**Background**
A firm that rents kitchen equipment to canteens and takeaways needs a floor-standing cabinet that stir-fries without a cook. It adds ingredients and seasonings by recipe, cooks, serves the dish into a pan and washes its cooking vessel. Units change sites often, and untrained staff lean on them, pull at them and leave them dirty.

**Goals**
- Cook batches of up to 3 kg and serve into a GN 2/3 pan (EN 631, 354 x 325 mm), 65 mm deep.
- Add ingredients at four or more separate moments in a recipe.
- Dose eight liquid seasonings, at least 1.2 litres of each, and a starch slurry.
- Filter the cooking fumes before they reach the kitchen.
- Ingredient containers and fume filters come out without tools.
- A technician reaches the mains electrics by taking off one panel.

**Constraints**
- 400 units a year. A middle-priced machine: cost counts, but downtime costs the renter more.
- At most 1,800 mm high, on a floor space of 1,200 x 1,000 mm. It must roll through a 900 mm doorway with loose fittings taken off.
- At most 220 kg empty.
- Supply 208 V three-phase, with 8 kW for heating. Water connection G1/2, 2 to 3.5 bar. Waste runs to an open floor gully.
- Steam, hot oil, salt, vinegar and detergent. Food-contact surfaces must suit them.
- Anything a user can grip takes a 100 N push or pull without lasting bend.
- No drive may move and no heating may run while a guard is open. One failed temperature sensor must not let the vessel overheat.
- The maker is a catering-equipment works with sheet-metal, machining, welding and assembly shops. Its suppliers offer castings, forgings, mouldings, extrusions, spinnings, rubber goods, electronics and surface treatment.

# The design

**What the dish asks of the machine**

1. **Load cases.** Food of 3 kg weighs 30 N. Carried round at a wall of 172 mm radius it asks 30 x 0.172 = 5 N m. Heating 3 kg by 80 K takes about 890 kJ, or nearly two minutes at the full 8 kW. That power draws 8,000 / (1.73 x 208) = 22 A a line.

**One pot that cooks, pours and washes**

2. **A tilting drum, not a fixed pan.** A fixed pan needs a scoop or a hot bottom valve to empty it, and both trap food. A drum on a tilt axis cooks at 60 degrees from upright, pours into the GN pan below, and turns fully over for washing. Inside it is 344 mm wide and 300 mm deep. At 60 degrees it still holds roughly 4 litres.

3. **Induction, not elements.** Elements on a spinning pot would need slip rings for 22 A in steam. Induction crosses the gap without contact. The pot is therefore magnetic 430 stainless, 1.9 mm thick, with a rounded belly that the coil follows.

4. **The pot spins and a rod stirs.** Food that sticks would ride round with a spinning wall. Two blades on a separate shaft pass the wall at 4 mm.
   - Each drive has a 120 W motor. At 3,000 rpm that is 0.38 N m.
   - Pot: 0.38 x 40 x 70/28 x 0.5 efficiency = 19 N m at 30 rpm. Food asks 5 N m, the outer seal an estimated 3 N m, and the rod, which turns the other way, up to 8 N m.
   - Rod: 0.38 x 40 x 0.5 = 8 N m at 75 rpm, with a peak of 16 N m.

**Fitting it under 1,800 mm and through a door**

5. **Feeder on top.** The feeder's rack sweeps a circle 330 mm across. Beside the 760 mm body it would make 1,090 mm, too wide for the doorway. On the deck, at 1,295 mm, it ends at 1,800 mm.

6. **Wet left, dry right.** The chamber is 456 mm wide. A partition shuts off a bay about 185 mm wide for electrics and the tilt drive. The right side panel alone opens it.

7. **Clearance round the head.** The head is 420 mm wide, which leaves 18 mm a side to the walls, and 6 mm at the grease filter's grip. Its back corners swing at a radius of 311 mm, and the seasoning tubes end at 318 mm from the tilt axis.

**Tilting the head while feeding it air and power**

8. **Drive.** Head, pot, rod and food come to about 47 kg. I estimate 50 N m in motion, still to be tested. A closed-loop stepper with a power-off brake drives an 80:1 worm reducer, rated at 90 N m and 130 N m peak.

9. **Hollow trunnions.** Cooling air and leads must enter a head that tilts, so both trunnions have a 50 mm bore. That sets the bearings at 60 mm bore; head and food load them with only about 230 N each.

10. **The narrow end.** The right trunnion shrinks to 25 mm for the reducer, yet carries a 16 mm cable way.
    - On the axis, that bore would leave 8.5 - 8 = 0.5 mm under the keyseat. Drilled 2 mm off the axis, it leaves 2.5 mm on both sides.
    - The key sees 130 N m / 12.5 mm = 10.4 kN on 72 x 3 mm, or 48 MPa.

11. **Leads.** Motor and sensor leads hang in a loop and pass the right trunnion. Coil leads and earth wind in a flat spiral before the left one, away from the signals.

**Dropping food through one port**

12. **Four compartments and one release arm.** The ingredient box turns in 90 degree steps over a single port. One arm pulls down the flap that stands there and shuts it again. An actuator on each flap would need leads across an endless turn.

13. **A fifth addition.** A small hopper tips into a tray, which has 250 mm of travel and carries the food over the port. The tray's near side is 4 mm lower than its other walls, so the hopper passes with 7 mm to spare. A sliding baffle shuts the port against steam.

**Liquids, fumes and safety**

14. **Seasonings.** Eight tanks hold about 1.5 litres each below their lids. Nine peristaltic pumps, one for starch, keep the liquids out of the mechanisms. Their nine tubes form one head that comes off into the chamber.

15. **Fumes.** A fan draws through a grease filter and a carbon cassette. Make-up air enters low in the chamber's back.

16. **Stopping.** The stop button and coded switches on door and drawer act through a safety relay. It opens two drive contactors and two heating contactors. A thermocouple with its own limiter, set to 320 C, works apart from the infrared control sensor.

**Making 400 a year**

- **Frame:** 304 tube, 30 x 30 x 2 mm, sawn and TIG welded.
- **Skins, chamber, head and feeder sheets:** mostly 304, laser cut and bent, with 430 where magnets hold. Press tools would not pay for so many different sheets. Bends need room for their radii, and pressed-in nuts need flat sheet.
- **Pot:** spun over a mandrel; drawing dies cost too much at 400.
- **Trunnions, spindles and rod shaft:** turned from 304. Gear and pinion are hobbed in C45.
- **Tanks, ingredient boxes and small hopper:** moulded in clear copolyester, with 0.55 to 1 degree of draft. At 3,200 tanks a year the mould pays.
- **Window gaskets and foam pads:** cut with a rule die. The outer pot seal is moulded in FKM.
- **Bought:** motors, reducers, bearings, coil and generator, pumps, valves, fans, switchgear, slides, hinges and casters. Filled, the machine weighs about 270 kg, and on an uneven floor two casters could carry nearly all of it. That is 270 / 2 = 135 kg each, too much for 100 kg casters, so they are rated at 150 kg. The 15 kg left on each allows a feeder guard of up to 30 kg.

**Assembly and service**

1. Weld frame, chamber, duct, deck and column; fit the casters.
2. Fit filters, nozzle head, wash nozzle and chamber sensors.
3. Build the head on the bench, complete with coil, drives, pot and rod.
4. Bring it in through the front. Add trunnions and bearings from both sides, then the tilt drive.
5. Fit tanks, pumps, water system and electrics.
6. Build up baffle, tower, tray and hoppers on the deck.
7. Hang drawer, panels and doors.

In service, tilt motor and reducer are separate spares. The left cover drops off its hooks to show the food hoses, once the box holder's screws are out.

**Check against the brief**

| Target | Verdict |
|---|---|
| 3 kg batch | Spin torque not shown: 19 N m against about 16, which leaves out the bottom seal; its drag has to be measured. Tilting and cooking to be tested |
| GN 2/3 pan | Fits the drawer; clean pouring to be tested |
| Four additions | Met: five |
| Eight seasonings of 1.2 litres, and starch | Met: about 1.5 litres each, and a 1.5 litre cup |
| Fume filtering | To be tested |
| Containers and filters out without tools | Met, with the pot parked upright and the rack turned half round: spring pins, magnets and clips |
| Mains electrics behind one panel | Met |
| 400 a year, middle price | Methods suit the volume; not costed |
| Height 1,800 mm | **Open:** 1,800 mm as drawn, so any plus tolerance misses. The hood must come down by what casters, frame and tower can add, still to be worked out |
| Floor space | Met: 1,078 x 875 mm over holder, hose, screen and drain |
| 900 mm doorway | Met: 835 mm with box holder and left cover off |
| 220 kg | **Missed:** estimated at 249 kg. Thinner frame tube and sheet have to be worked out against the 100 N; if they can't save enough, will the buyer take a heavier machine? |
| Supply, water and waste | Connections met: 22 A for heating and at most 6 A for the rest, behind 32 A fuses, G1/2, 32 mm drain. Water pressure to be tested |
| Materials against steam, hot oil, salt, vinegar and detergent | To be tested. Salt and vinegar may pit the 430 pot and the 304 seasoning tubes; 444 and 316L have to be weighed for them |
| 100 N on any grip | **Missed** at the seasoning tubes: 100 N x 222 mm / 17 mm³ = 1,300 MPa, so they must be handled by their plate. A stiff bar has to back all nine along their length, held at both ends so that a pull doesn't bend the chamber's 1.2 mm wall; its section and its clearance to the head are still to be worked out. Elsewhere to be tested; the feeder's shelf sees 100 N x 243 mm / 125 mm³ = 195 MPa, close to 304's 215, so it has to be tested first |
| Guards and overheating | **Missed** at the open feeder. Elsewhere circuits provided; to be tested |

These weak spots stay open, and the open feeder must change:
- The guards have no locks, so opening one stops a dish midway. Pot and rod may also run on for a moment, which the brief forbids: their stopping time must be measured against the guard's opening, and locks added if they are too slow.
- The feeder on the deck moves in the open, without a guard; its pinch points are still to be assessed. It needs a clear guard all round, with a coded switch on the safety relay; that adds weight and must stay within 1,800 mm.
- The pan must be taken out before the pot is washed upside down. Will the buyer's staff do that?
- A full small hopper may sag by an estimated 3.7 mm of its 7 mm clearance. The tolerances of hopper and tray have to be set against the rest.

Guard, tubes, height and weight are still open, and must be settled before release. The model doesn't have these changes yet: it still shows the feeder without a guard, the seasoning tubes without their bar, the hood at its full height, and the frame tube and sheet at their present thickness.

design.py (build123d, millimetres) builds the pieces and their assembly, and ends with product, the parts list, where each made piece names the folder of its shop programs. Its other words: bodies: what moves as one, the first standing still; joins: how the copies of a body hold; joints: a tree, each at 0 in the pose drawn; stops: copies that meet at the end of a range; couples: gears, screws, belts and cables; followers: pushed along until they touch; cables: drawn only; order: each copy with the way it comes from, and how far; show: about six seconds of the product at work; pushed: stays until it is moved on; carries: the load of its use; yearly: how many are made in a year; spec: the ratings, loads, sizes and flows of such a product; drives: what moves each axis; tools: tool points with their payload. Part 1 of 7:

FILE: design.py
"""Automatic stir-fry cabinet: a tilting, spinning induction pot under an ingredient feeder.

x runs to the right from the left side, y backward from the door faces, z up from the floor.
"""

from collections import namedtuple
from math import acos, atan2, cos, pi, radians, sin, sqrt, tan

from build123d import *


class Span(namedtuple("Span", "lo hi")):
    """From one coordinate to another."""

    mid = property(lambda self: (self.lo + self.hi) / 2)
    size = property(lambda self: self.hi - self.lo)

    def grown(self, by):
        return Span(self.lo - by, self.hi + by)


def around(mid, size):
    return Span(mid - size / 2, mid + size / 2)


def onward(start, size):
    return Span(*sorted((start, start + size)))


# ---------------------------------------------------------------- stock
THIN, SKIN, STOUT, SHEET, PLATE, THICK, HEAVY, BAR, SLAB = 0.91, 1.21, 1.52, 1.9, 3.04, 4.76, 6.35, 7.94, 9.53  # sheet and plate gauges
TUBE, TUBE_WALL, TUBE_R = 30, 2, 3  # frame tube
PITCH = {3: 0.5, 4: 0.7, 5: 0.8, 6: 1, 8: 1.25, 10: 1.5}  # ISO 261 coarse
CLEARANCE = {3: 3.4, 4: 4.5, 5: 5.5, 6: 6.6, 8: 9, 10: 11}  # ISO 273 medium
CLINCH = {3: (4.2, 6.3, 1.5), 4: (5.4, 7.9, 2), 6: (8.7, 11, 4)}  # hole, body and height of a self-clinching nut
RIVET_HOLE, RIVET_THREAD = 6, (-3, -8.5)  # a flush M4 rivet nut, as set
STANDOFF_HOLE, STANDOFF, LEAD_BUSH, SMALL_BUSH, LARGE_BUSH = 4.2, 10, 9, 22, 26  # and the holes of the cable bushes
LEAD_IN, TIGHT, SLIP, RUN, WASHER_T = 0.5, 0.012, 0.05, 0.05, 1.6  # chamfer; a bearing's seats, M7 and m5; play of a keyed seat and of a plain bearing; ISO 7093 M6

# ---------------------------------------------------------------- frame and skin
FRAME_X, FRAME_Y, FRAME_Z = Span(3, 757), Span(32, 788), Span(111, 1293)
POST_X = (FRAME_X.lo + TUBE / 2, 555, FRAME_X.hi - TUBE / 2)  # left, middle, right
POST_Y = (FRAME_Y.lo + TUBE / 2, FRAME_Y.hi - TUBE / 2)
RAIL_Z = (FRAME_Z.lo + TUBE / 2, FRAME_Z.hi - TUBE / 2)
INNER_Y, POST_H = FRAME_Y.grown(-TUBE), FRAME_Z.size - 2  # the posts stay clear of the deck's bends
WET_X, DRY_X = Span(POST_X[0], POST_X[1]).grown(-TUBE / 2), Span(POST_X[1], POST_X[2]).grown(-TUBE / 2)
BASE_Z = onward(FRAME_Z.lo + TUBE, SHEET)
SKIRT_Z = 105
SIDE_X = FRAME_X.grown(SKIN)  # outer faces of the side panels
DECK_Z, DECK_FLANGE = onward(FRAME_Z.hi, SHEET), 36
DECK = DECK_Z.hi
DECK_PLAY = 1  # between each side panel and the deck's flange
LOUVRE, LOUVRE_PITCH = (148, 220), 14  # in the rear panel
REAR_WRAP = 30  # how far the rear panel reaches round the left side
COVER_X, COVER_Y, COVER_Z, COVER_R = onward(SIDE_X.lo, -SKIN), Span(68, 728), Span(150, 1257), 12  # on the left side, over the food hoses
COVER_LAP, HOOK_Y, HOOK_Z, HOOK_H, HOOK_LIFT = 17, COVER_Y.grown(-7), (620, 1180), 22, 10
TOWER_RAIL_Y = (560, 630)  # under the tower's feet
REAR_SCREW_Z, FRONT_SCREW_Z, SKIRT_SCREW_Y = (250, 692, 1029, 1156), (520, 552, 584, 616), (250, 570)
CASTER_X, CASTER_Y = (78, 646), (90, 675)
CASTER_TOP, CASTER_BOLTS = FRAME_Z.lo - SLAB, (76, 44)
WHEEL_D, WHEEL_W, CASTER_TRAIL = 84, 44, 40
VENT_HOOD_Y, VENT_HOOD_Z, VENT_HOOD_OUT, VENT_HOOD_DROP = Span(356, 490), Span(682, 975), 56, 48
SIDE_PULL_Y, SIDE_PULL_Z, SIDE_PULL = (113, 668), 923, (30, 96)
GROMMET_YZ, GROMMET_HOLE = (229, 839), 14
BAY_FAN_Z, BAY_FAN, COIL_FAN, FAN_DEPTH = 790, 120, 80, 25

# ---------------------------------------------------------------- front
FRONT_X, DOOR_DEPTH = Span(SIDE_X.lo, 553), 28
DOOR_Z, DRAWER_Z, FRONT_RAIL_Z, LOW_DOOR_Z = Span(636, 1294), Span(510, 633), Span(458, 507), Span(SKIRT_Z, 455)
WINDOW_X, WINDOW_Z, WINDOW_R = Span(118, 489), Span(717, 1211), 50
LOW_WINDOW_X, LOW_WINDOW_Z, LOW_WINDOW_R, LOW_WINDOW_BORDER = Span(94, 506), Span(160, 363), 20, 15
GLASS, GASKET, PANE_LAP = 4, 2, 10
HINGE_XY, HINGE_Z, HINGE_H, HINGE_HOLES, DOOR_SWING = (SIDE_X.lo - 4.3, 30), (757, 1173, 165, 395), 50, 30, 110
CATCH_X, CATCH_Z, CATCH_D, DOOR_SWITCH_Z, DRAWER_SWITCH_Z = 548, (760, 1200, 280), 10, 1100, 570  # magnets of 20 N; the chamber door's seals push back with 12 N at that edge
DOOR_PULL_XY, DOOR_PULL, DOOR_PULL_DEPTH = (460, 16.2), (124, 20.4), 26  # a pocket for four fingers in the door's top edge
GLAZING, DRIP_X, DRIP_Z, DRIP_REACH = 14, Span(75, 525), (640, 528), 12
DRAWER_PULL_XZ, DRAWER_PULL = (304, 570), (191, 64)
COLUMN_X, COLUMN_Z = Span(560, 760), Span(SKIRT_Z, 1307)
SCREEN_XYZ, SCREEN_LEAN, SCREEN_HOUSING = (COLUMN_X.mid, -24, 1144), 6.5, (194, 288)
BEZEL, LCD, SCREEN_BODY, SCREEN_HOLES = (172, 258), (140, 212), (156, 190), (110, 216)
READOUT_XZ, READOUT, BUTTON_XZ = (628, 942), (68, 26), (712, 944)
HATCH_X, HATCH_Z, HATCH_DEPTH, HATCH_PIVOT, HATCH_SWING = Span(577, 749), Span(511, 824), 14, (742, 7), 100
HATCH_WINDOW_X, HATCH_WINDOW_Z, HATCH_PULL_XZ, HATCH_PULL = Span(647, 722), Span(534, 805), (610, 666), (56, 95)
HATCH_CATCH_XZ, HATCH_MAGNET = (590, 770), 15
NICHE_X, NICHE_BACK, STARCH_XY = Span(HATCH_X.lo, DRY_X.hi), 140, (665, 80)
NICHE_Z = Span(HATCH_Z.lo - 0.8, HATCH_Z.hi + 1.1)  # a washer at each end, and play
SPOUT_XY, SPOUT_H, SUCTION_X, SUCTION_Z = (STARCH_XY[0] + 15, STARCH_XY[1] - 20), 20, STARCH_XY[0] - 30, NICHE_Z.hi - 40
COLUMN_WALL_Y, COLUMN_WALL_TOP, SPRAYER_FEED_YZ = 156, 868, (110, 240)
SPRAYER_XYZ, SPRAYER_GRIP, OUTLET_Z = (778, 17, 1040), 96, 410
HOSE_XY, HOSE_R, HOSE_D, HOSE_Z, HOSE_TURNS = (795, 20), 29, 9.5, Span(500, 905), 21
STOP_YZ = (170, 1150)

# ---------------------------------------------------------------- chamber
CHAMBER_X, CHAMBER_BACK = Span(72, 528), 720
LINER_X = CHAMBER_X.grown(SKIN)
DOOR_SEAL, DOOR_SEAL_X, DOOR_SEAL_Z = 9, CHAMBER_X.grown(7.5), Span(DOOR_Z.lo + 4, DECK - DECK_FLANGE)
DRAWER_SEAL_Z, WIPER = Span(DRAWER_Z.lo + 2, DRAWER_Z.hi), DOOR_Z.lo - DRAWER_Z.hi
SUMP = ((FRAME_Y.lo - SKIN, 505), (75, 505), (490, 452), (610, 452), (CHAMBER_BACK + SKIN, 470))  # underside, (y, z)
SUMP_UPSTAND = 525
DRAIN_Y, DRAIN_D, DRAIN_WALL, DRAIN_R, DRAIN_DROP, DRAIN_END = 550, 32, 2, 96, 66, 830  # the end takes a 32 mm waste fitting
PORT_X, PORT_Y = Span(202, 422), Span(205, 440)
SLIDE_Y, SLIDE_Z, SLIDE_T, DRAWER_TRAVEL = Span(40, 640), 590, 12.7, 450
SLIDE_SCREWS, CARRIER_SCREWS = (115, 330, 540), (40, 220, 400)  # along the slide
CARRIER_TOP, CARRIER_BACK, PAN_Y, PAN = 612, 500, 285, (354, 325, 65)  # pan GN 2/3 to EN 631
PAN_SENSOR_Z, LAMP_YZ, DRAWER_LEAD_Y = 554, (185, 1085), 200
RINSE_X, RINSE_YZ, RINSE_D, RINSE_STAY_X = Span(53, 526), (84, 1220), 8, 440  # from its open end to the corner of its bend, over the window
RINSE_ROLL, RINSE_ANGLE, RINSE_BEND, RINSE_LEG = 43, 132, 20, 20  # aims it into the pot's mouth in the cooking pose
NOZZLE_R, NOZZLE_FIRST, NOZZLE_STEP = 350, 28, 2  # on an arc about the tilt axis
NOZZLE_GASKET, NOZZLE_BLOCK_W, NOZZLE_SLOT, NOZZLE_EAR = 1.5, 26, 12.5, 2.4  # the block's screws stand so many degrees beyond the tubes
NOZZLE_BLOCK_X, BARB_SOCKET, BARB_REACH = onward(CHAMBER_X.lo + 0.8 * NOZZLE_GASKET, THICK), 4, 13
NOZZLE_D, NOZZLE_WALL, NOZZLE_START, NOZZLE_BEND, NOZZLE_LEG = 6, 1, NOZZLE_BLOCK_X.lo - BARB_SOCKET, 18, 14
DUCT_X, DUCT_Y, DUCT_Z, DUCT_FALL = Span(LINER_X.hi, 729), Span(536, 714), Span(1060, 1256), 3  # its floor falls to the chamber
FUME_Y, FUME_Z, FUME_FAN, FUME_FAN_HOLES, FUME_FAN_Z = DUCT_Y.grown(-4), Span(1061, 1252), 150, 136, 1163
GREASE_X, CARBON_X, FAN_SEAL = onward(CHAMBER_X.hi, 20), Span(548, 574), 3
AIR_SLOT, AIR_SLOT_PITCH, AIR_SLOT_ROWS, AIR_SLOT_Z = (130, 7), (138, 14), 6, 530
AIR_TRAP_W, AIR_TRAP_DEPTH, AIR_TRAP_TOP, AIR_LOUVRE_Z = 420, 46, 680, 800

# ---------------------------------------------------------------- head, about the crossing of tilt axis and pot axis
TILT_XYZ, TILT_POSE, TILT_RANGE = (CHAMBER_X.mid, 380, 962), 60, Span(0, 180)  # degrees from upright
HEAD_W, HEAD_HALF, HEAD_FACE, HEAD_R, HEAD_LIP = 420, 235, 95, 16, 68
HEAD_WAIST, HEAD_BACK, HEAD_BACK_HALF, STRAP_W, SHELL_SCREW_X = -165, -276, 138, 48, (-170, 0, 170)
CHEEK_IN = HEAD_W / 2 - PLATE
CHEEK_MARGIN, CHEEK_FOAM, CHEEK_GAP, CHEEK_BAND = 2, 5, 3.4, 11  # front and shell squeeze the cheeks' gaskets by a third, 1.6 a side
COVER_W = 2 * (CHEEK_IN - CHEEK_GAP)
HEAD_SCREW_XY, LUG_W = (172, 166), 24
POT_R, POT_RIM_R, POT_MOUTH, POT_BOTTOM, POT_BELLY, POT_LIP_R = 174, 197, 190, -112, 120, 4
POT_FLAT, POT_WAIST, POT_HOLE = POT_R - POT_BELLY, POT_BOTTOM + POT_BELLY, 24
SEAL_R, SEAL_T, SEAL_LIP, SEAL_SCREW_R, SEAL_SCREWS = 197, 1.5, 8, 189.5, 8
SEAL_LIP_Z, SEAL_BITE, GARTER_D = HEAD_FACE + 10.6, 0.6, 2.4
PRESS_PLATE_Z = onward(HEAD_FACE + 0.85 * SEAL_T, SHEET)
BARRIER, MAT, WINDING, FORMER, FERRITE = Span(3.5, 7.5), Span(7.5, 10.5), Span(13.5, 20.5), Span(20.5, 23.5), Span(23.5, 28.5)  # off the pot
SLEEVE_Z, SLEEVE_FOAM = Span(POT_WAIST, 91), 3  # the head's front squeezes the foam by 30%
COIL_ARC, COIL_LEG_R, FERRITES, SPOKES, SPOKE_ANGLE = 60, 125, 8, 16, 5
BOWL_DRAIN_ANGLE, BOWL_DRAIN_D, BOWL_OUTLET_YZ = 72, 8, (-205, -100)  # the bowl's lowest point while cooking
CRADLE_Z = onward(-160, -PLATE)
HEAT_BREAK_Z, SPINDLE_FLANGE_D = onward(POT_BOTTOM, -4), 88  # mica between pot and spindle
SPINDLE_TOP, HOUSING_BOLT_R, CLAW_R, CLAW = -129, 50, 17, 12
NOSE_TOP = POT_BOTTOM + SHEET - 0.2
ROD_BUSH_Z, PILOT_BUSH_Z, ROD_SEAL = onward(NOSE_TOP, -12), Span(-158, -146), (24, 5)
BLOCK_SEAL_D = 42
BLOCK_D, BLOCK_TOP, HUB_D, HUB_Z = 48, -98, 44, Span(-97, -71)
BLADE_GAP, BLADE_ROOT, BLADE_TIP, BLADE_ANGLES = 4, 24, 18, (180, 270)
MODULE, GEAR_TEETH, PINION_TEETH, BACKLASH, GEAR_Z, PINION_ANGLE = 2, 70, 28, 0.15, Span(-191, -175), 120
DRIVE_SPACER, DRIVE_POSTS = 35, ((-75, -50), (55, -80), (85, 45), (-110, 110))
DRIVE_PLATE_Z = onward(CRADLE_Z.lo - DRIVE_SPACER, -PLATE)
COIL_FAN_Y, HEAD_BUSH_X, HEAD_EARTH_XY, TURN_SENSOR_X = -178, 157, (-165, 60), -52
SOCKET_X, SOCKET_Y, SOCKET_H = 189, (40, -40, 0, 80), 36  # pot motor, rod motor, sensors, limit probe
INFRARED_ANGLE, INFRARED_D, INFRARED_THREAD, INFRARED_LENGTH = 33, 12, 12.5, 32  # midway up the heated band
SIGHT_D, SIGHT_GLASS, PROBE_D = 8, (12, 2), 6
ROD_D, SEAT_D, TRUNNION_BORE, CABLE_BORE, FLANGE = 16, 28, 50, 16, 8  # the trunnions carry the cooling air
BUSH_PRESS = 0.05  # the rod's bushes are this tight in the spindle, and their bores close by as much
ROD_JOURNAL = ROD_D - BUSH_PRESS - RUN
TILT_BEARING, BIG_BEARING, SMALL_BEARING, TILT_SEAL = (60, 78, 10), (30, 55, 13), (15, 32, 9), (65, 80, 8)  # 6812, 6006 and 6002
BEAM_H, BEAM_W, CROSSING_Y, JOURNAL_PILOT = 150, 56, 738, 94  # the coil leads cross behind the chamber
BEAM_IN = LINER_X.hi + PLATE - (TILT_XYZ[0] + HEAD_W / 2)  # from the cheek to the bay side of the beam's web
JOURNAL_R, TILT_JOURNAL_R, JOURNAL_SHIM = (BIG_BEARING[0] + TIGHT) / 2, (TILT_BEARING[0] + TIGHT) / 2, onward(BEAM_IN, THIN)
TRUNNION_BEARING, TRUNNION_BOLT_R, TRUNNION_HOUSING_R, BOLT_EDGE = 29, 39, 56, 7
AIR_PORTS, AIR_PORT_D, AIR_PORT_AT, DOWEL_D = 6, 20, 66, 6  # in the right trunnion
AIR_BOX_X, AIR_BOX_Y, AIR_BOX_LIP, BLOWER_Y, BLOWER = 19, Span(195, 470), 27, 255, (95, 33)  # in the left beam
BLOWER_HOLES, SPIRAL_X, SPIRAL_R, SPIRAL_TURNS = ((-37.5, 37.5), (37.5, -37.5)), (29, 35, 41), Span(36, 52), 1.5  # the coil leads' twist spiral
FLAG_AT, FLAG_R, TORQUE_PLATE_AT, TORQUE_ARM, TORQUE_POST_D = 45, 52, 86, 130, 25  # outward from the right cheek
Key = namedtuple("Key", "w h sunk")
BIG_KEY, SMALL_KEY = Key(8, 7, 4), Key(5, 5, 3)  # DIN 6885 A
KEY_LENGTH = {"tilt": 80, "gear": 22, "reducer": 40, "hub": 20}
Worm = namedtuple("Worm", "centres thick bore key half high bolt bolt_r hub worm_r reach side motor shaft motor_bolt motor_holes ratio spigot")
BIG_WORM = Worm(63, 106, 25, BIG_KEY, 72, 102, 8, 47.5, 45, 16, 95, 86, 114, 14, 6, 69.6, 80, 80)  # NMRV063, hollow output 25 H8, with NEMA 34
SMALL_WORM = Worm(30, 58, 14, SMALL_KEY, 40, 57, 6, 32.5, 25, 8, 55, 57, 95, 8, 4, 47.1, 40, 55)  # size 30 with NEMA 23
HUB_PROUD, SPIGOT_PROUD = 2.5, 2  # of a reducer's hollow output and centring spigots over its faces
CABLE_OFFSET = BIG_KEY.sunk / 2  # the right trunnion's cable way lies off its axis, midway between the keyseat's floor and the far side

# ---------------------------------------------------------------- feeder
TOWER_X, TOWER_Y, TOWER_TOP, CAP_EDGE, CAP_R, CAP_TAIL = Span(154, 462), Span(545, 645), 1750, 1697, 24, 1712
TOWER_SCREW_X, TOWER_SCREW_Z, FOOT_TOP, FOOT_SCREW_Z = (165, 203, 241, 440), 1686, 1353, 1322
HOPPER_XY = (370, 325)
HOOD_X, HOOD_Y, HOOD_Z, HOOD_R = around(HOPPER_XY[0], 90), Span(268, 615), Span(1690, 1800), 45
ARM_X, ARM_TOP, MOTOR_SPACER = HOOD_X.grown(-SKIN - 0.05), 1735, 20
DISC_D, DISC_Z, DISC_FLATS, NECK_D, NECK_BOTTOM = 316, onward(1660.5, -SLAB), 11, 44, 1663
HANGER_R, HANGER_W, HANGER_BOTTOM, INDEX_R = 149, 30, 1484, 130
GATE_Y, GATE_W, GATE_BOTTOM, GATE_WINDOW, GATE_WINDOW_Z = -140, 176, 1478, 72, Span(1515, 1633)
GRIP_X, GRIP_D, GRIP_Z = 48, 12, Span(1490, 1644)
BOX_R, BOX_H, BOX_WALL, BOX_WEB, DRAFT = 118, 135, 3, 1.5, 0.55
RING_D, RING_WALL, RING_H, RING_SUNK = 220, 3, 71, 7
BOX_EAR, LEDGE_X, STOP_Z = (128, 70), Span(121, HANGER_R - PLATE), 1545  # the box slides in on its ears
BOX_HUB, BOX_HUB_H, HUB_WALL, HUB_BOSSES = 36, 33, 3.5, ((-15.2, -15.2), (15.2, 15.2))  # a hollow pyramid over the flaps' hinges
PIVOT_R, LEAF_T, LEAF_W, LEAF_L, PIVOT_CLEAR = 22, 1.2, 24, 9, 3.5
BOX_FOAM, BOX_GAP, FLAP_SEAM, FLAP_TAB = 2, 1.4, 0.6, (128, 30)  # a flap's gasket, free and squeezed
BOX_FLAP_Z, BOX_MAGNET_R, BOX_MAGNET_ANGLE = onward(-BOX_GAP, -STOUT), 106, 25  # two of 25 N hold a flap against 8 N of food and 29 N of gasket
BOX_MAGNET_D, MAGNET_BOSS, MAGNET_BOSS_OUT = 12, (30, 24, 7), 3  # the gasket runs all round each magnet, on its boss
FLOOR_Z, FLOOR_R, FLOOR_X, FLOOR_BACK_TOP = onward(1431, PLATE), 126, Span(256, 456), 1676
SHAFT_D, TRAP_X, TRAP_Z, TRAP_SHAFT_Y, TRAP_BUSH_Y, TRAP_SWING = 16, HOPPER_XY[0] - PIVOT_R, 1445, Span(455, 543), 480, 85  # in line with the hinge of the flap on the left
BOX_Z, PIN_HEIGHTS, PIN_THREAD, PIN_POINT = TRAP_Z - LEAF_T / 2 + BOX_GAP, (52, 120, 188), 6, 4
BOX_PIN, RING_PIN, PIN_NOSE = 30, 36, 2.5  # from the head, which bears on the hanger, to the sprung nose
DIMPLE_DRILL, DIMPLE = 6, 1  # only the drill's point cuts, so a dimple's flank lies at 31 degrees and the box comes out with 27 N
PIN_Z = [BOX_Z + height for height in PIN_HEIGHTS]
RELEASE_R, FORK_SLOT = Span(133, 149), Span(*[BOX_Z + z for z in BOX_FLAP_Z]).grown(3)
JAW_X, JAW_W, JAW_FLAT, JAW_LEAD, RELEASE_STOP_X = onward(1.5 - RELEASE_R.lo, SLAB), 28, 6, 4, -107
HOME_R, HOME_ANGLE, HOME_FLAG_AT, HOME_GAP, FLAG_HUB = 32, 25, 12, 1.5, 13  # along the shafts of release arm and aux hopper
GEARMOTOR_HOLES = ((-14, -9), (14, -9), (-14, 33), (14, 33))
MAST_X, MAST_Y, MAST_TOP = Span(582, 662), Span(TOWER_Y.lo, 672), 1763
AUX_XZ, AUX_Y, AUX_W, AUX_H, AUX_WALL, AUX_BUSH_Y = (606, 1485), Span(262, 428), 70, 104, 2.2, 450
CRADLE_BACK, CRADLE_W, AUX_FOOT, AUX_FEET, AUX_PEGS = AUX_Y.hi + 4, 50, 4, (34, 110), ((0, -30), (0, 30))
TRAY_UNDER_LIP = 50  # the tray's travel at which the aux hopper pours into it
TRAY_RELIEF = 4
TRAY_X, TRAY_Y, TRAY_TOP, TRAY_TRAVEL = around(604, 98), Span(258, 434), 1419, 250
CAM_TOP, CAM_CORNER, CAM_Y, FLAP_HEEL, FLAP_RISE, FLAP_CURL = 1350, 407, onward(266, HEAVY), 628, 26, 1.75
TRAY_MOUTH, TRAY_DEPTH, TRAY_PAD = Span(-33, 19), 66, 2.5  # the shut flap squeezes its pad by 28% against the whole rim
FLAP_FLOOR_X, FLAP_FLOOR_W, FLAP_ROD_D, FLAP_ROD_Y, FLAP_ROD_UP = Span(565, FLAP_HEEL - 2), TRAY_Y.size + 4, 8, Span(CAM_Y.hi + 3, TRAY_Y.hi - 3), 12
PEDESTAL_X, PEDESTAL_Y, PEDESTAL_TOP = Span(570, 626), Span(TRAY_Y.lo, 520), 1346
RAIL_BAR_Z, TRAY_RAIL_Z, TRAY_SCREW_YZ, TRAY_HOME_YZ, DRIVE_FLOAT = Span(1397, 1428), 1405, (495, 1403), (458, 1395), 1.5
TRAY_RAIL_X = [341.5 + 25 * k for k in range(12)]  # the MGN12's holes
DRIVE_BOX_X, DRIVE_BOX_Y, DRIVE_BOX_TOP = Span(670, 760), Span(250, MAST_Y.hi), 1429
SILL_H, DECK_LEADS = 12, ((-4, 5), (4, 6))  # the place and size of each lead in the deck's gland
LEAD, LEAD_LENGTH, NEMA17_HOLES, NUT_HOLES = 8, 300, 31, 16  # Tr8 x 8 and NEMA 17
BAFFLE_X, BAFFLE_Y, BAFFLE_Z, BAFFLE_TRAVEL = PORT_X.grown(10), PORT_Y.grown(10), onward(DECK + 2.3, SHEET), 245
GUIDE_W, GUIDE_H, GUIDE_GROOVE, GUIDE_SCREWS = 18, 8, 6, (-230, -77, 77, 230)
GUIDE_Y = Span(BAFFLE_Y.lo, BAFFLE_Y.hi + BAFFLE_TRAVEL)
BAFFLE_SCREW_XZ, BAFFLE_COVER_X, BAFFLE_COVER_TOP = (232, 1320), Span(206, 449), 1349
BAFFLE_MOTOR_Y = BAFFLE_Y.hi + 2 * SHEET + BAFFLE_TRAVEL + 15.3  # the nut ends its travel on the motor's boss
BRIDGE_YZ = (572, 1404)  # where the leads cross from tower to drive box
HOLDER_XY, HOLDER_TOP, HOLDER_Y, HOLDER_BACK_TOP, HOLDER_RIM, RIM_ANGLE = (-127, 230), 177, Span(100, 360), 315, 12, 70
HOLDER_RAIL_Z = 285

# ---------------------------------------------------------------- liquids
TANKS, TANK_FIRST, TANK_PITCH, SHELF_TOP = 8, 125, 53, 176
TANK_W, TANK_Y, TANK_H, TANK_WALL, TANK_DRAFT, PICKUP_Y = 50, Span(45, 295), 156, 2, 1, 80
TANK_X = [TANK_FIRST + k * TANK_PITCH for k in range(TANKS)]
PUMP_X, PUMP_Y, PUMP_Z, PUMP_HOLES = [*TANK_X, TANK_FIRST - TANK_PITCH], 400, 250, 56  # the last pumps starch
LIQUIDS = {"Chilli oil": (138, "#a85a14"), "Dark soy sauce": (126, "#45424a"), "Light soy sauce": (126, "#4f3534"), "Cooking oil": (106, "#ecd80e"),
           "Red vinegar": (126, "#d0a0b4"), "Brine": (96, "#f6f6f6"), "Stock": (140, "#e4e04a"), "Chicken oil": (140, "#ece64e")}  # level and colour in each tank
WATER_TANK_XY, WASH_PUMP_XY, WASH_VALVE_XY, INLET_XZ, GLAND_XZ = (150, 620), (430, 520), (430, 670), (200, 400), (635, 470)
VALVE_X = (-26, 0, 26)  # chamber floor, pot rinse, starch cup

# ---------------------------------------------------------------- electrics on the partition, (y, z)
PARTITION_X, PARTITION_TOP = onward(DRY_X.lo, SKIN), 836
Unit = namedtuple("Unit", "w h d")
GENERATOR, SUPPLY_24, SUPPLY_12, DRIVER = Unit(290, 220, 130), Unit(237, 100, 41), Unit(99, 82, 30), Unit(56, 118, 40)
GENERATOR_YZ, SUPPLY_24_YZ, SUPPLY_12_YZ, DRIVER_YZ = (585, 272), (305, 215), (240, 350), ((560, 735), (630, 735), (700, 735))
DIN_Y, DIN_Z, SHORT_DIN_Y, SHORT_DIN_Z = Span(290, 690), 500, Span(385, 700), 625  # for 208 V, and for 24 V
MAINS_UNITS = {"Mains terminal": (655, 50), "Leakage breaker": (590, 72), "Surge protector": (532, 36), "Fuse holder": (483, 54), "Contactor": (430, 45),
               "Safety contactor": (382, 45), "Control fuses": (337, 40), "Fan relay": (304, 16)}  # y, width
LOW_UNITS = {"Branch fuses": (415, 50), "Safety relay": (470, 45), "Pot limiter": (520, 36), "Drive contactor-1": (622, 45), "Drive contactor-2": (672, 45)}
DIN_UNITS = {**MAINS_UNITS, **LOW_UNITS}
MAIN_BOARD, MAIN_BOARD_YZ, FEEDER_BOARD, FEEDER_BOARD_YZ, BOARD_T, BOARD_INSET = (170, 110), (270, 700), (160, 100), (365, 1360), 1.6, 5
PARTITION_PORT, PARTITION_PORT_SIZE, DECK_PORT_XY = (360, 420), (90, 56), (702, 465)
PORT_HOLES = [(16 * i, 16 * k) for k in (-1, 0, 1) for i in range(-2, 3)]  # one for each lead
EARTH_YZ, PLUG_H = (720, 560), 10
MAIN_PLUGS = {  # centre on the board, and number of poles
    "Computer": (-66, 46, 4), "Front": (-46, 46, 6), "Lamp": (-27, 46, 2), "Feeder": (-11, 46, 4), "Home": (6, 46, 3), "Head": (30, 46, 8), "Blower": (52, 46, 2), "Fan relay": (64, 46, 2),
    "Stirrer": (-68, -46, 2), "Pan": (-55, -46, 3), "Bay fan": (-42, -46, 2), "Pumps": (-18, -46, 10), "Water": (16, -46, 10), "Contactor": (40, -46, 2), "Generator": (54, -46, 3),
    "Tilt driver": (74, 28, 4), "Pot driver": (74, 14, 4), "Rod driver": (74, 0, 4), "Safe": (74, -15, 2), "Power": (74, -30, 2)}
FEEDER_SENSORS = ("Index", "Box", "Flap home", "Aux home", "Baffle home", "Tray home")
FEEDER_PLUGS = {"Hopper motor": (-58, -41, 6), "Flap motor": (-34, -41, 6), "Aux motor": (-10, -41, 6), "Baffle motor": (12, -41, 4), "Tray motor": (32, -41, 4), "Supply": (58, -41, 4),
                "Motors": (58, 41, 2), **{name: (70, 10 * k - 26, 3) for k, name in enumerate(FEEDER_SENSORS)}}


# ================================================================ places
X, Y, Z = Vector(1, 0, 0), Vector(0, 1, 0), Vector(0, 0, 1)


def facing(way, across):
    """Gives places whose z points that way and whose x lies along across."""
    return lambda x=0, y=0, z=0: Plane((x, y, z), x_dir=across, z_dir=way).location


up, down, front, rear, right, left = facing(Z, X), facing(-Z, X), facing(-Y, X), facing(Y, -X), facing(X, Y), facing(-X, -Y)


def normal(place):
    return Plane(place).z_dir


def polar(r, angle):
    return r * cos(radians(angle)), r * sin(radians(angle))


def circle_of(r, count, start=0):
    return [polar(r, start + 360 * k / count) for k in range(count)]


def corners(w, h):
    return [(a * w / 2, b * h / 2) for a in (-1, 1) for b in (-1, 1)]


def spots(place, points, z=0, flip=False):
    """Places at these points of a place's own plane; flipped, they look the other way."""
    return [place * (down if flip else up)(u, v, z) for u, v in points]


# ================================================================ features
CUT = Mode.SUBTRACT
SKETCH_PLANE = {"x": (Plane.YZ, X), "y": (Plane.XZ, Y), "z": (Plane.XY, Z)}


def datum(seat):
    """Lets a piece whose origin is seat be dimensioned from the datum of its assembly."""
    return Locations(seat.inverse())


def outline(points, corner=fillet):
    """A sketch through corners (u, v), or (u, v, size) where one is rounded or chamfered."""
    with BuildSketch(mode=Mode.PRIVATE) as sketch:
        with BuildLine():
            Polyline([p[:2] for p in points], close=True)
        make_face()
        for u, v, *size in points:
            if size and size[0]:
                corner(sketch.vertices().sort_by_distance((u, v, 0))[0], size[0])
    return sketch.sketch


def oblong(u, v, r=0):
    return outline([(u[0], v[0], r), (u[1], v[0], r), (u[1], v[1], r), (u[0], v[1], r)])


def push(sketch, axis, span, mode=Mode.ADD):
    """Extrudes a sketch, drawn in the other two coordinates, over a span of an axis."""
    plane, way = SKETCH_PLANE[axis]
    start = Pos(way * span[0]) * plane.location
    add([Solid.extrude(start * face, way * (span[1] - span[0])) for face in sketch.faces()], mode=mode)


def plate(axis, span, points, mode=Mode.ADD):
    push(outline(points), axis, span, mode)


def block(x, y, z, r=0, axis="z", mode=Mode.ADD):
    """A box whose edges along one axis may be rounded."""
    spans = {"x": x, "y": y, "z": z}
    along = spans.pop(axis)
    push(oblong(*spans.values(), r), axis, along, mode)


def strip(axis, span, path, t, r=None):
    """Sheet bent along a path of sharp corners; it lies to the left of the path, or to the right if t is negative."""
    r, points = r or abs(t), [Vector(*p) for p in path]
    lefts = [Z.cross((b - a).normalized()) for a, b in zip(points, points[1:])]
    near, far = [], []
    for point, before, after in zip(points, lefts[:1] + lefts, lefts + lefts[-1:]):
        turn, other = before.cross(after).Z * t, point + (before + after) * t / (1 + before.dot(after))
        radii = (0, 0) if abs(turn) < 1e-6 else (r + abs(t), r) if turn > 0 else (r, r + abs(t))
        near.append((point.X, point.Y, radii[0]))
        far.append((other.X, other.Y, radii[1]))
    plate(axis, span, near + far[::-1])


def pan(axis, face, u, v, depth, t, sides="u- u+ v- v+"):
    """A flat with flanges, by outside sizes: its outer face lies at face on the axis, and the flanges reach depth along it."""
    way, names, spans = 1 if depth > 0 else -1, [n for n in "xyz" if n != axis], {"u": Span(*u), "v": Span(*v)}
    short = lambda key, by: (spans[key].lo + by * (key + "-" in sides), spans[key].hi - by * (key + "+" in sides))
    push(oblong(short("u", 2 * t), short("v", 2 * t)), axis, onward(face, way * t))
    for side in sides.split():
        key, other, out = side[0], "uv".replace(side[0], ""), 1 if side[1] == "+" else -1
        across, along, edge = names["uv".index(key)], names["uv".index(other)], spans[key][out > 0]
        path = [(edge - out * 3 * t, face), (edge, face), (edge, face + way * 3 * t)]
        turned_over = across > axis
        strip(along, short(other, 2 * t), [p[::-1] for p in path] if turned_over else path, t * way * out * (-1 if turned_over else 1))
        block(**{across: onward(edge, -out * t), along: short(other, t + 0.2), axis: sorted((face + way * 2 * t, face + depth))})


def rods(places, d, span, mode=Mode.ADD):
    """Round bars along the z of each place."""
    add([place * Pos(0, 0, span[0]) * Solid.make_cylinder(d / 2, span[1] - span[0]) for place in places], mode=mode)


def rod(d, span, mode=Mode.ADD):
    rods([up()], d, span, mode)


def holes(places, d, span=(-8, 8)):
    rods(places, d, span, CUT)


def windows(places, w, h, r=0, span=(-8, 8)):
    face = oblong(around(0, w), around(0, h), r).face()
    add([place * Pos(0, 0, span[0]) * Solid.extrude(face, Z * (span[1] - span[0])) for place in places], mode=CUT)


def slots(places, d, play, angle=0):
    """Holes that are drawn out by so much each way."""
    with BuildSketch(mode=Mode.PRIVATE) as slot:
        SlotCenterToCenter(2 * play, d, rotation=angle)
    add([place * Pos(0, 0, -8) * Solid.extrude(slot.face(), Z * 16) for place in places], mode=CUT)


def turned(profile, places=(Location(),), mode=Mode.ADD):
    """Revolves corners (radius, z), or (radius, z, chamfer), about the z of each place."""
    solid = Solid.revolve(Plane.XZ.location * outline(profile, chamfer).face(), 360, Axis.Z)
    add([place * solid for place in places], mode=mode)


def blind(places, d, depth):
    """Drilled holes that end in the drill's point."""
    turned([(0, 0), (d / 2, 0), (d / 2, -depth), (0, -depth - 0.3 * d)], places, CUT)


def hexagon(flats, span, mode=Mode.ADD):
    plate("z", span, circle_of(flats / 2 / cos(pi / 6), 6), mode)


def tapered(w, h, r, span, draft, at=(0, 0), mode=Mode.ADD):
    """A rounded box that is w by h at the first height and narrows toward the second."""
    by = abs(span[1] - span[0]) * tan(radians(draft))
    face = Pos(*at, span[0]) * oblong(around(0, w), around(0, h), r + by).face()
    add(Solid.extrude_taper(face, Z * (span[1] - span[0]), draft), mode=mode)


def keyseat(d, key, mid, length):
    """A shaft's closed keyway, toward +x."""
    with BuildSketch(mode=Mode.PRIVATE) as slot:
        with Locations((0, mid)):
            SlotOverall(length, key.w, rotation=90)
    push(slot.sketch, "x", (d / 2 - key.sunk, d), CUT)


def keyway_top(d, key):
    return d / 2 + key.h - key.sunk + 0.3


def keyway(d, key, span):
    """A hub's keyway, toward +x."""
    block((0, keyway_top(d, key)), around(0, key.w), span, mode=CUT)


def tooth_gaps(teeth):
    """What the hob takes from a blank: involute teeth of 20 degrees stay, one of them centred on +x."""
    pitch_r, step = MODULE * teeth / 2, 360 / teeth
    base, root, tip = pitch_r * cos(radians(20)), pitch_r - 1.25 * MODULE, pitch_r + MODULE + 0.3
    roll = lambda r: tan(acos(min(base / r, 1))) - acos(min(base / r, 1))
    half = lambda r: ((pi * MODULE / 2 - BACKLASH) / 2 / pitch_r + roll(pitch_r) - roll(r)) * 180 / pi
    radii = [root + (tip - root) * k / 6 for k in range(7)]
    with BuildSketch(mode=Mode.PRIVATE) as gap:
        with BuildLine():
            flanks = [Spline([polar(r, half(r)) for r in radii]), Spline([polar(r, step - half(r)) for r in radii])]
            Line(flanks[0] @ 0, flanks[1] @ 0)
            Line(flanks[0] @ 1, flanks[1] @ 1)
        make_face()
    return Sketch([Rot(0, 0, k * step) * gap.face() for k in range(teeth)])


# ================================================================ fasteners
SCREW_KINDS = {"ISO7380": "Button screw", "ISO4762": "Cap screw", "ISO10642": "Countersunk screw", "ISO4026": "Set screw", "ISO4017": "Hex screw"}
SCREW_PLACES, NUT_PLACES, NUTS_IN = {}, {}, {}  # by standard; by kind of nut; by the copy that carries them


class Nuts:
    """Captive nuts, which are set before their piece goes in. Into is that copy, or several that share the places evenly."""

    def __init__(self, kind, d, places, into):
        name, hosts = f"{kind} nut M{d}", [into] if isinstance(into, str) else into
        self.d, self.nut_places, known = d, places, NUT_PLACES.setdefault(name, [])
        for k, place in enumerate(places):
            known.append(place)
            NUTS_IN.setdefault(hosts[k * len(hosts) // len(places)], {})[f"{name}-{len(known)}"] = place


class Screws(Nuts):
    """The screws of one connection; each place is the face under a head. They may end in clinch nuts behind so much sheet, or in rivet nuts in a tube so far off."""

    def __init__(self, standard, places, into=None, sheet=None, tube=None):
        self.kind, size = standard.split()
        self.d, self.length = map(int, size[1:].split("x"))
        self.places, known = places, SCREW_PLACES.setdefault(standard, [])
        self.names = [f"{SCREW_KINDS[self.kind]} {size}-{len(known) + k + 1}" for k in range(len(places))]
        known += places
        if into:
            super().__init__("Clinch" if sheet else "Rivet", self.d, [place * (down(0, 0, -sheet) if sheet else up(0, 0, -tube)) for place in places], into)


def drill(*sets):
    """Clearance holes."""
    for screws in sets:
        d, clear = screws.d, CLEARANCE[screws.d]
        holes(screws.places, clear, (-screws.length, 0))
        if screws.kind == "ISO10642":
            turned([(0, 0), (1.125 * d, 0), (0, -1.125 * d)], screws.places, CUT)


def tap(*sets):
    """Tapped holes: the thread runs 1.5 pitches or 1.5 mm past the screw's tip, the drill 2.5 pitches further."""
    for screws in sets:
        d, pitch = screws.d, PITCH[screws.d]
        deep = screws.length + 1.5 * max(pitch, 1)
        core, floor = round(d - pitch, 1), deep + 2.5 * pitch
        turned([(0, 0), (d / 2, 0), (d / 2, -deep), (core / 2, -deep), (core / 2, -floor), (0, -floor - 0.3 * core)], screws.places, CUT)


def clinch(*sets):
    for nuts in sets:
        holes(nuts.nut_places, CLINCH[nuts.d][0], (-PLATE, 0))


def rivet(*sets):
    for nuts in sets:
        holes(nuts.nut_places, RIVET_HOLE, (-TUBE_WALL, 0))


def one(*names):
    return [f"{name}-1" for name in names]


def nth(name, *numbers):
    return [f"{name}-{number}" for number in numbers]


def every(name, count):
    return nth(name, *range(1, count + 1))

# ================================================================ where the pieces sit
# frame
POSTS = {(side, end): up(x, y, FRAME_Z.lo) for side, x in zip(("left", "middle", "right"), POST_X) for end, y in zip(("front", "rear"), POST_Y)}
SKIRT_RAILS = [Pos(POST_X[0], INNER_Y.mid, RAIL_Z[0]), Pos(POST_X[2], INNER_Y.mid, RAIL_Z[0]) * Rot(0, 0, 180)]
DEPTH_RAILS = [Pos(POST_X[1], INNER_Y.mid, RAIL_Z[0]), *[Pos(x, INNER_Y.mid, RAIL_Z[1]) for x in POST_X]]
LONG_RAILS = [*[Pos(WET_X.mid, y, z) for z in RAIL_Z for y in POST_Y], Pos(WET_X.mid, POST_Y[0], SUMP[0][1] - TUBE / 2), *[Pos(WET_X.mid, y, RAIL_Z[1]) for y in TOWER_RAIL_Y]]
SHORT_RAILS = [Pos(DRY_X.mid, y, z) for z in RAIL_Z for y in POST_Y]
CASTER_PLATES = [Pos(FRAME_X.mid, y, CASTER_TOP) for y in CASTER_Y]
CASTERS = [Pos(x, y, CASTER_TOP) for y in CASTER_Y for x in CASTER_X]
WHEELS = [caster * right(0, -CASTER_TRAIL, WHEEL_D / 2 - CASTER_TOP) for caster in CASTERS]
BASE_AT, DECK_AT = Pos(FRAME_X.mid, FRAME_Y.mid, BASE_Z.lo), Pos(FRAME_X.mid, FRAME_Y.mid, DECK)
PARTITION_AT = Pos(PARTITION_X.hi, FRAME_Y.mid, BASE_Z.hi)
LEFT_PANEL_AT, RIGHT_PANEL_AT = Pos(SIDE_X.lo, FRAME_Y.mid, SKIRT_Z), Pos(SIDE_X.hi, FRAME_Y.mid, SKIRT_Z)
REAR_FACE = FRAME_Y.hi + THIN
REAR_PANEL_AT, VENT_HOOD_AT = Pos(FRAME_X.mid, REAR_FACE, SKIRT_Z), Pos(COVER_X.lo, VENT_HOOD_Y.mid, VENT_HOOD_Z.lo)
LEFT_COVER_AT, COLUMN_WALL_AT = Pos(COVER_X.lo, COVER_Y.mid, COVER_Z.lo), Pos(DRY_X.mid, COLUMN_WALL_Y, BASE_Z.hi)
COVER_HOOKS = [Pos(COVER_X.hi, y, z) for y in HOOK_Y for z in HOOK_Z]
SIDE_PULLS = [side(x, y, SIDE_PULL_Z) for side, x in ((left, COVER_X.lo), (right, SIDE_X.hi)) for y in SIDE_PULL_Y]
GROMMETS = [left(COVER_X.lo, *GROMMET_YZ), front(STARCH_XY[0], NICHE_BACK - SKIN, NICHE_Z.lo + 16), right(NICHE_X.lo + SKIN, STARCH_XY[1], SUCTION_Z),
            right(PARTITION_X.hi, PAN_Y, PAN_SENSOR_Z), right(PARTITION_X.hi, *SPRAYER_FEED_YZ), left(PARTITION_X.lo, STARCH_XY[1], SUCTION_Z), rear(STARCH_XY[0], COLUMN_WALL_Y, NICHE_Z.lo + 16),
            right(PARTITION_X.hi, DRAWER_LEAD_Y, DRAWER_SWITCH_Z)]
BAY_FAN_AT = right(COVER_X.hi, VENT_HOOD_Y.mid, BAY_FAN_Z)
STOP_AT = right(SIDE_X.hi, *STOP_YZ)
INLET_AT, GLAND_AT = rear(INLET_XZ[0], REAR_FACE, INLET_XZ[1]), rear(GLAND_XZ[0], REAR_FACE, GLAND_XZ[1])
LOUVRES = [*[rear(DRY_X.mid, REAR_FACE, z) for z in (GENERATOR_YZ[1], TILT_XYZ[2] - 30)],  # the air of generator and head, and the chamber's make-up air
           *[rear(x, REAR_FACE, AIR_LOUVRE_Z) for x in around(CHAMBER_X.mid, LOUVRE[0] + 20)]]
DECK_GLAND_AT = up(*DECK_PORT_XY, DECK)

# front
DOOR_AT, LOW_DOOR_AT, DRAWER_AT, FRONT_RAIL_AT = (Pos(FRONT_X.mid, 0, z.mid) for z in (DOOR_Z, LOW_DOOR_Z, DRAWER_Z, FRONT_RAIL_Z))
WINDOW_AT, LOW_WINDOW_AT = front(WINDOW_X.mid, SKIN, WINDOW_Z.mid), front(LOW_WINDOW_X.mid, SKIN, LOW_WINDOW_Z.mid)
HINGES = [Pos(*HINGE_XY, z) for z in HINGE_Z]
CATCHES = [front(CATCH_X, FRAME_Y.lo, z) for z in CATCH_Z]
DOOR_SWITCH_AT, DRAWER_SWITCH_AT = GUARD_SWITCHES = [front(CATCH_X + 1.5, FRAME_Y.lo - SKIN, z) for z in (DOOR_SWITCH_Z, DRAWER_SWITCH_Z)]
DOOR_TAG_AT, DRAWER_TAG_AT = (rear(CATCH_X + 0.5, DOOR_DEPTH, z) for z in (DOOR_SWITCH_Z, DRAWER_SWITCH_Z))
DOOR_PULL_AT, DRIP_LIPS = up(*DOOR_PULL_XY, DOOR_Z.hi), [Pos(DRIP_X.mid, DOOR_DEPTH, z) for z in DRIP_Z]
DRAWER_PULL_AT, HATCH_PULL_AT = front(DRAWER_PULL_XZ[0], 0, DRAWER_PULL_XZ[1]), front(HATCH_PULL_XZ[0], 0, HATCH_PULL_XZ[1])
COLUMN_AT, SCREEN_AT = Pos(COLUMN_X.mid, 0, SKIRT_Z), front(*SCREEN_XYZ) * Rot(-SCREEN_LEAN, 0, 0)
READOUT_AT, BUTTON_AT = front(READOUT_XZ[0], 0, READOUT_XZ[1]), front(BUTTON_XZ[0], 0, BUTTON_XZ[1])
HATCH_AT, HATCH_WINDOW_AT = Pos(HATCH_X.mid, 0, HATCH_Z.mid), front(HATCH_WINDOW_X.mid, SKIN, HATCH_WINDOW_Z.mid)
HATCH_CATCH_AT = rear(HATCH_CATCH_XZ[0], SKIN, HATCH_CATCH_XZ[1])
NICHE_AT, NICHE_ROOF_AT = Pos(NICHE_X.mid, NICHE_BACK, NICHE_Z.lo), Pos(NICHE_X.mid, NICHE_BACK, NICHE_Z.hi)
STARCH_AT, SPOUT_AT = up(*STARCH_XY, NICHE_Z.lo), down(*SPOUT_XY, NICHE_Z.hi)
SPRAYER_AT, OUTLET_AT = up(*SPRAYER_XYZ), right(COLUMN_X.hi, SPRAYER_XYZ[1], OUTLET_Z)

# chamber
LEFT_WALL_AT, RIGHT_WALL_AT = (Pos(x, *TILT_XYZ[1:]) for x in CHAMBER_X)

SUMP_AT = Pos(CHAMBER_X.mid, DRAIN_Y, SUMP[2][1] + SKIN)
SUMP_SLOPE = atan2(SUMP[2][1] - SUMP[1][1], SUMP[2][0] - SUMP[1][0])
WASH_AT = Pos(*TILT_XYZ[:2], SUMP[1][1] + (TILT_XYZ[1] - SUMP[1][0]) * tan(SUMP_SLOPE)) * Rot(SUMP_SLOPE * 180 / pi, 0, 0) * Pos(0, 0, SKIN)
LAMP_AT, PAN_SENSOR_AT = left(CHAMBER_X.hi, *LAMP_YZ), left(CHAMBER_X.hi, PAN_Y, PAN_SENSOR_Z)
RINSE_AT, RINSE_UNION_AT, RINSE_STAY_AT = Pos(RINSE_X.lo, *RINSE_YZ) * Rot(RINSE_ROLL, 0, 0), right(RINSE_X.lo, *RINSE_YZ), Pos(RINSE_STAY_X, *RINSE_YZ)
RINSE_RUN = RINSE_X.size - RINSE_BEND * tan(radians(RINSE_ANGLE / 2))
RINSE_TIP = Pos(RINSE_X.size, 0, 0) * Rot(0, 90 + RINSE_ANGLE, 0) * Pos(0, 0, RINSE_X.size - RINSE_RUN + RINSE_LEG)  # on the pipe
AIR_TRAP_AT = Pos(CHAMBER_X.mid, SUMP[-1][0], AIR_SLOT_Z - AIR_SLOT[1] / 2)
NOZZLES = [Pos(NOZZLE_START, *TILT_XYZ[1:]) * Rot(NOZZLE_FIRST + k * NOZZLE_STEP, 0, 0) * Pos(0, 0, NOZZLE_R) for k in range(len(PUMP_X))]
NOZZLE_ARC = onward(90 + NOZZLE_FIRST, (len(NOZZLES) - 1) * NOZZLE_STEP)
NOZZLE_BLOCK_AT, NOZZLE_GASKET_AT, NOZZLE_SEAT_AT = (right(x, *TILT_XYZ[1:]) for x in (NOZZLE_BLOCK_X.lo, CHAMBER_X.lo, LINER_X.lo - THICK))
BARBS = [nozzle * left() for nozzle in NOZZLES]
SLIDES = [facing(way, Y)(x, SLIDE_Y.lo, SLIDE_Z) for way, x in zip((X, -X), CHAMBER_X)]
PAN_AT = Pos(CHAMBER_X.mid, PAN_Y, CARRIER_TOP)
DUCT_AT, GREASE_AT = Pos(DUCT_X.lo, DUCT_Y.mid, DUCT_Z.lo), left(CHAMBER_X.hi, FUME_Y.mid, FUME_Z.mid)
FUME_FAN_AT = rear(DRY_X.mid, DUCT_Y.hi, FUME_FAN_Z)

# head and its drives
HEAD = Pos(*TILT_XYZ) * Rot(TILT_POSE, 0, 0)
TRUNNIONS = [HEAD * left(-HEAD_W / 2), HEAD * right(HEAD_W / 2)]
JOURNALS = [left(TILT_XYZ[0] - HEAD_W / 2, *TILT_XYZ[1:]), right(TILT_XYZ[0] + HEAD_W / 2, *TILT_XYZ[1:])]  # the same faces, at rest
BEAMS = [JOURNALS[0] * Rot(0, 0, 180), JOURNALS[1]]
CHEEKS = [HEAD * Pos(x, 0, 0) for x in (-HEAD_W / 2, CHEEK_IN)]
CHEEK_GASKETS = [HEAD * Pos(x, 0, 0) * Rot(0, 0, angle) for x in around(0, 2 * CHEEK_IN - CHEEK_FOAM) for angle in (0, 180)]
HEAD_LUGS = [HEAD * Pos(x, y, HEAD_FACE - SHEET) * Rot(0, 0, 180 * (x < 0)) for x, y in corners(2 * HEAD_SCREW_XY[0], 2 * HEAD_SCREW_XY[1])]
TILT_SENSOR_AT = JOURNALS[1] * Pos(0, -FLAG_R - 1.5, FLAG_AT + SLAB / 2) * Rot(-90, 0, 0)
TORQUE_POSTS = spots(JOURNALS[1], [(-TORQUE_ARM, 0), (TORQUE_ARM, 0)], TORQUE_PLATE_AT)
TILT_DRIVE = JOURNALS[1] * Pos(0, 0, TORQUE_PLATE_AT + THICK) * Rot(0, 0, -90)
TILT_KEY_MID = TORQUE_PLATE_AT + THICK + BIG_WORM.thick / 2
TILT_HUB = around(TILT_KEY_MID, BIG_WORM.thick).grown(HUB_PROUD)
CABLE_WAY_AT, CABLE_WAY = Pos(-CABLE_OFFSET, 0, 0), Span(AIR_PORT_AT + AIR_PORT_D / 2 + 2, TILT_HUB.hi)  # on the right trunnion
PINION_XY = polar(MODULE * (GEAR_TEETH + PINION_TEETH) / 2, PINION_ANGLE)
REDUCER_Z = onward(DRIVE_PLATE_Z.lo, -SMALL_WORM.thick)
OUTPUT_Z, GEAR_KEY_MID = REDUCER_Z.grown(HUB_PROUD), (GEAR_Z.lo + CRADLE_Z.lo) / 2 - 1
ROD_DRIVE, POT_DRIVE = HEAD * down(0, 0, REDUCER_Z.hi), HEAD * up(*PINION_XY, REDUCER_Z.lo)
GEAR_AT, PINION_AT = HEAD * Rot(0, 0, PINION_ANGLE), HEAD * Pos(*PINION_XY, 0) * Rot(0, 0, PINION_ANGLE + 180 + 180 / PINION_TEETH)  # a tooth in a gap
SPINDLE_BEARINGS = [HEAD * Pos(0, 0, z) for z in (SPINDLE_TOP - BIG_BEARING[2], CRADLE_Z.lo)]
COIL_FAN_AT, SOCKETS = HEAD * up(0, COIL_FAN_Y, CRADLE_Z.hi), [HEAD * up(SOCKET_X, y, CRADLE_Z.hi) for y in SOCKET_Y]
INFRARED_SEAT, PROBE_SEAT, BOWL_DRAIN_SEAT = (  # each looks at the pot's belly: the thermometer from the right, the probe from above, the drain from below
    Rot(0, 0, turn) * Pos(POT_FLAT, 0, POT_WAIST) * Rot(0, -angle, 0) * Pos(0, 0, -POT_BELLY - off)
    for turn, angle, off in ((0, INFRARED_ANGLE, FORMER.lo), (90, INFRARED_ANGLE, FORMER.lo), (-90, BOWL_DRAIN_ANGLE, BARRIER.hi)))
SIGHT_SEAT, BOWL_OUTLET_AT = INFRARED_SEAT * Pos(0, 0, FORMER.lo - BARRIER.lo - SIGHT_GLASS[1]), HEAD * left(-HEAD_W / 2, *BOWL_OUTLET_YZ)
DOWEL_AT = TRUNNIONS[1] * Pos(*polar(TRUNNION_BOLT_R, 30), -3)
AIR_BOX_AT, BLOWER_AT = Pos(AIR_BOX_X, AIR_BOX_Y.mid, TILT_XYZ[2]), right(AIR_BOX_X + SKIN, BLOWER_Y, TILT_XYZ[2])
TURN_SENSOR_AT = HEAD * up(TURN_SENSOR_X, 0, GEAR_Z.lo - 1.5)
WORM_WHEELS = {"tilt": TRUNNIONS[1] * Pos(0, 0, TORQUE_PLATE_AT + THICK), "pot": PINION_AT * Pos(0, 0, REDUCER_Z.lo), "rod": ROD_DRIVE}


def motor_at(size):
    """The face that a worm reducer offers to its motor."""
    return right(size.reach, size.centres, size.thick / 2)


WORM_DRIVES = {"tilt": (TILT_DRIVE, BIG_WORM), "pot": (POT_DRIVE, SMALL_WORM), "rod": (ROD_DRIVE, SMALL_WORM)}
MOTORS = {name: place * motor_at(size) for name, (place, size) in WORM_DRIVES.items()}

# feeder
TOWER_AT, MAST_AT = Pos(TOWER_X.mid, TOWER_Y.lo, DECK), Pos(MAST_X.lo, MAST_Y.lo, DECK)
TOWER_FEET = [Pos(x, TOWER_Y.mid, DECK) for x in (TOWER_X.lo - PLATE, TOWER_X.hi)]
HOPPER = Pos(*HOPPER_XY, 0)
ARM_AT, DISC_AT, FLOOR_AT = (HOPPER * Pos(0, 0, z) for z in (HOOD_Z.lo, DISC_Z.lo, FLOOR_Z.lo))
HOOD_SIDES = [Pos(x, HOOD_Y.lo, HOOD_Z.lo) for x in (HOOD_X.lo, HOOD_X.hi - SKIN)]
NECK_TOP = HOOD_Z.lo + 2
NECK_BEARINGS = [HOPPER * Pos(0, 0, z) for z in (NECK_TOP - SMALL_BEARING[2], NECK_BOTTOM)]
MOTOR_PLATE_AT = ARM_AT * Pos(0, 0, PLATE + MOTOR_SPACER + SHEET)
MOTOR_POSTS = [(x, y) for x in (-30, 30) for y in (-35, 60)]
HANGERS = [DISC_AT * Rot(0, 0, angle) for angle in (0, 180)]
BOX_PINS, RING_PINS = ([HOPPER * side(way * HANGER_R, 0, z) for side, way in ((right, 1), (left, -1)) for z in heights] for heights in (PIN_Z[:2], PIN_Z[2:]))
HOLDER_AT, HOLDER_RAIL_AT = Pos(*HOLDER_XY, HOLDER_TOP), Pos(POST_X[0], INNER_Y.mid, HOLDER_RAIL_Z)
BOXES = [HOPPER * Pos(0, 0, BOX_Z), HOLDER_AT * Pos(0, 0, -BOX_FLAP_Z.lo) * Rot(0, 0, 45)]
QUARTERS = [Rot(0, 0, 90 * k) for k in range(4)]
BOX_FLAPS = [box * quarter for box in BOXES for quarter in QUARTERS]
FLAP_HINGES = [flap * Pos(PIVOT_R, 0, LEAF_T / 2 - BOX_GAP) for flap in BOX_FLAPS]
MAGNET_SEATS = [quarter * Rot(0, 0, way * BOX_MAGNET_ANGLE) * Pos(BOX_MAGNET_R, 0, -BOX_GAP) for quarter in QUARTERS for way in (-1, 1)]
HUB_SCREWS = [place for box in BOXES for place in spots(box, HUB_BOSSES, BOX_FLAP_Z.lo, True)]
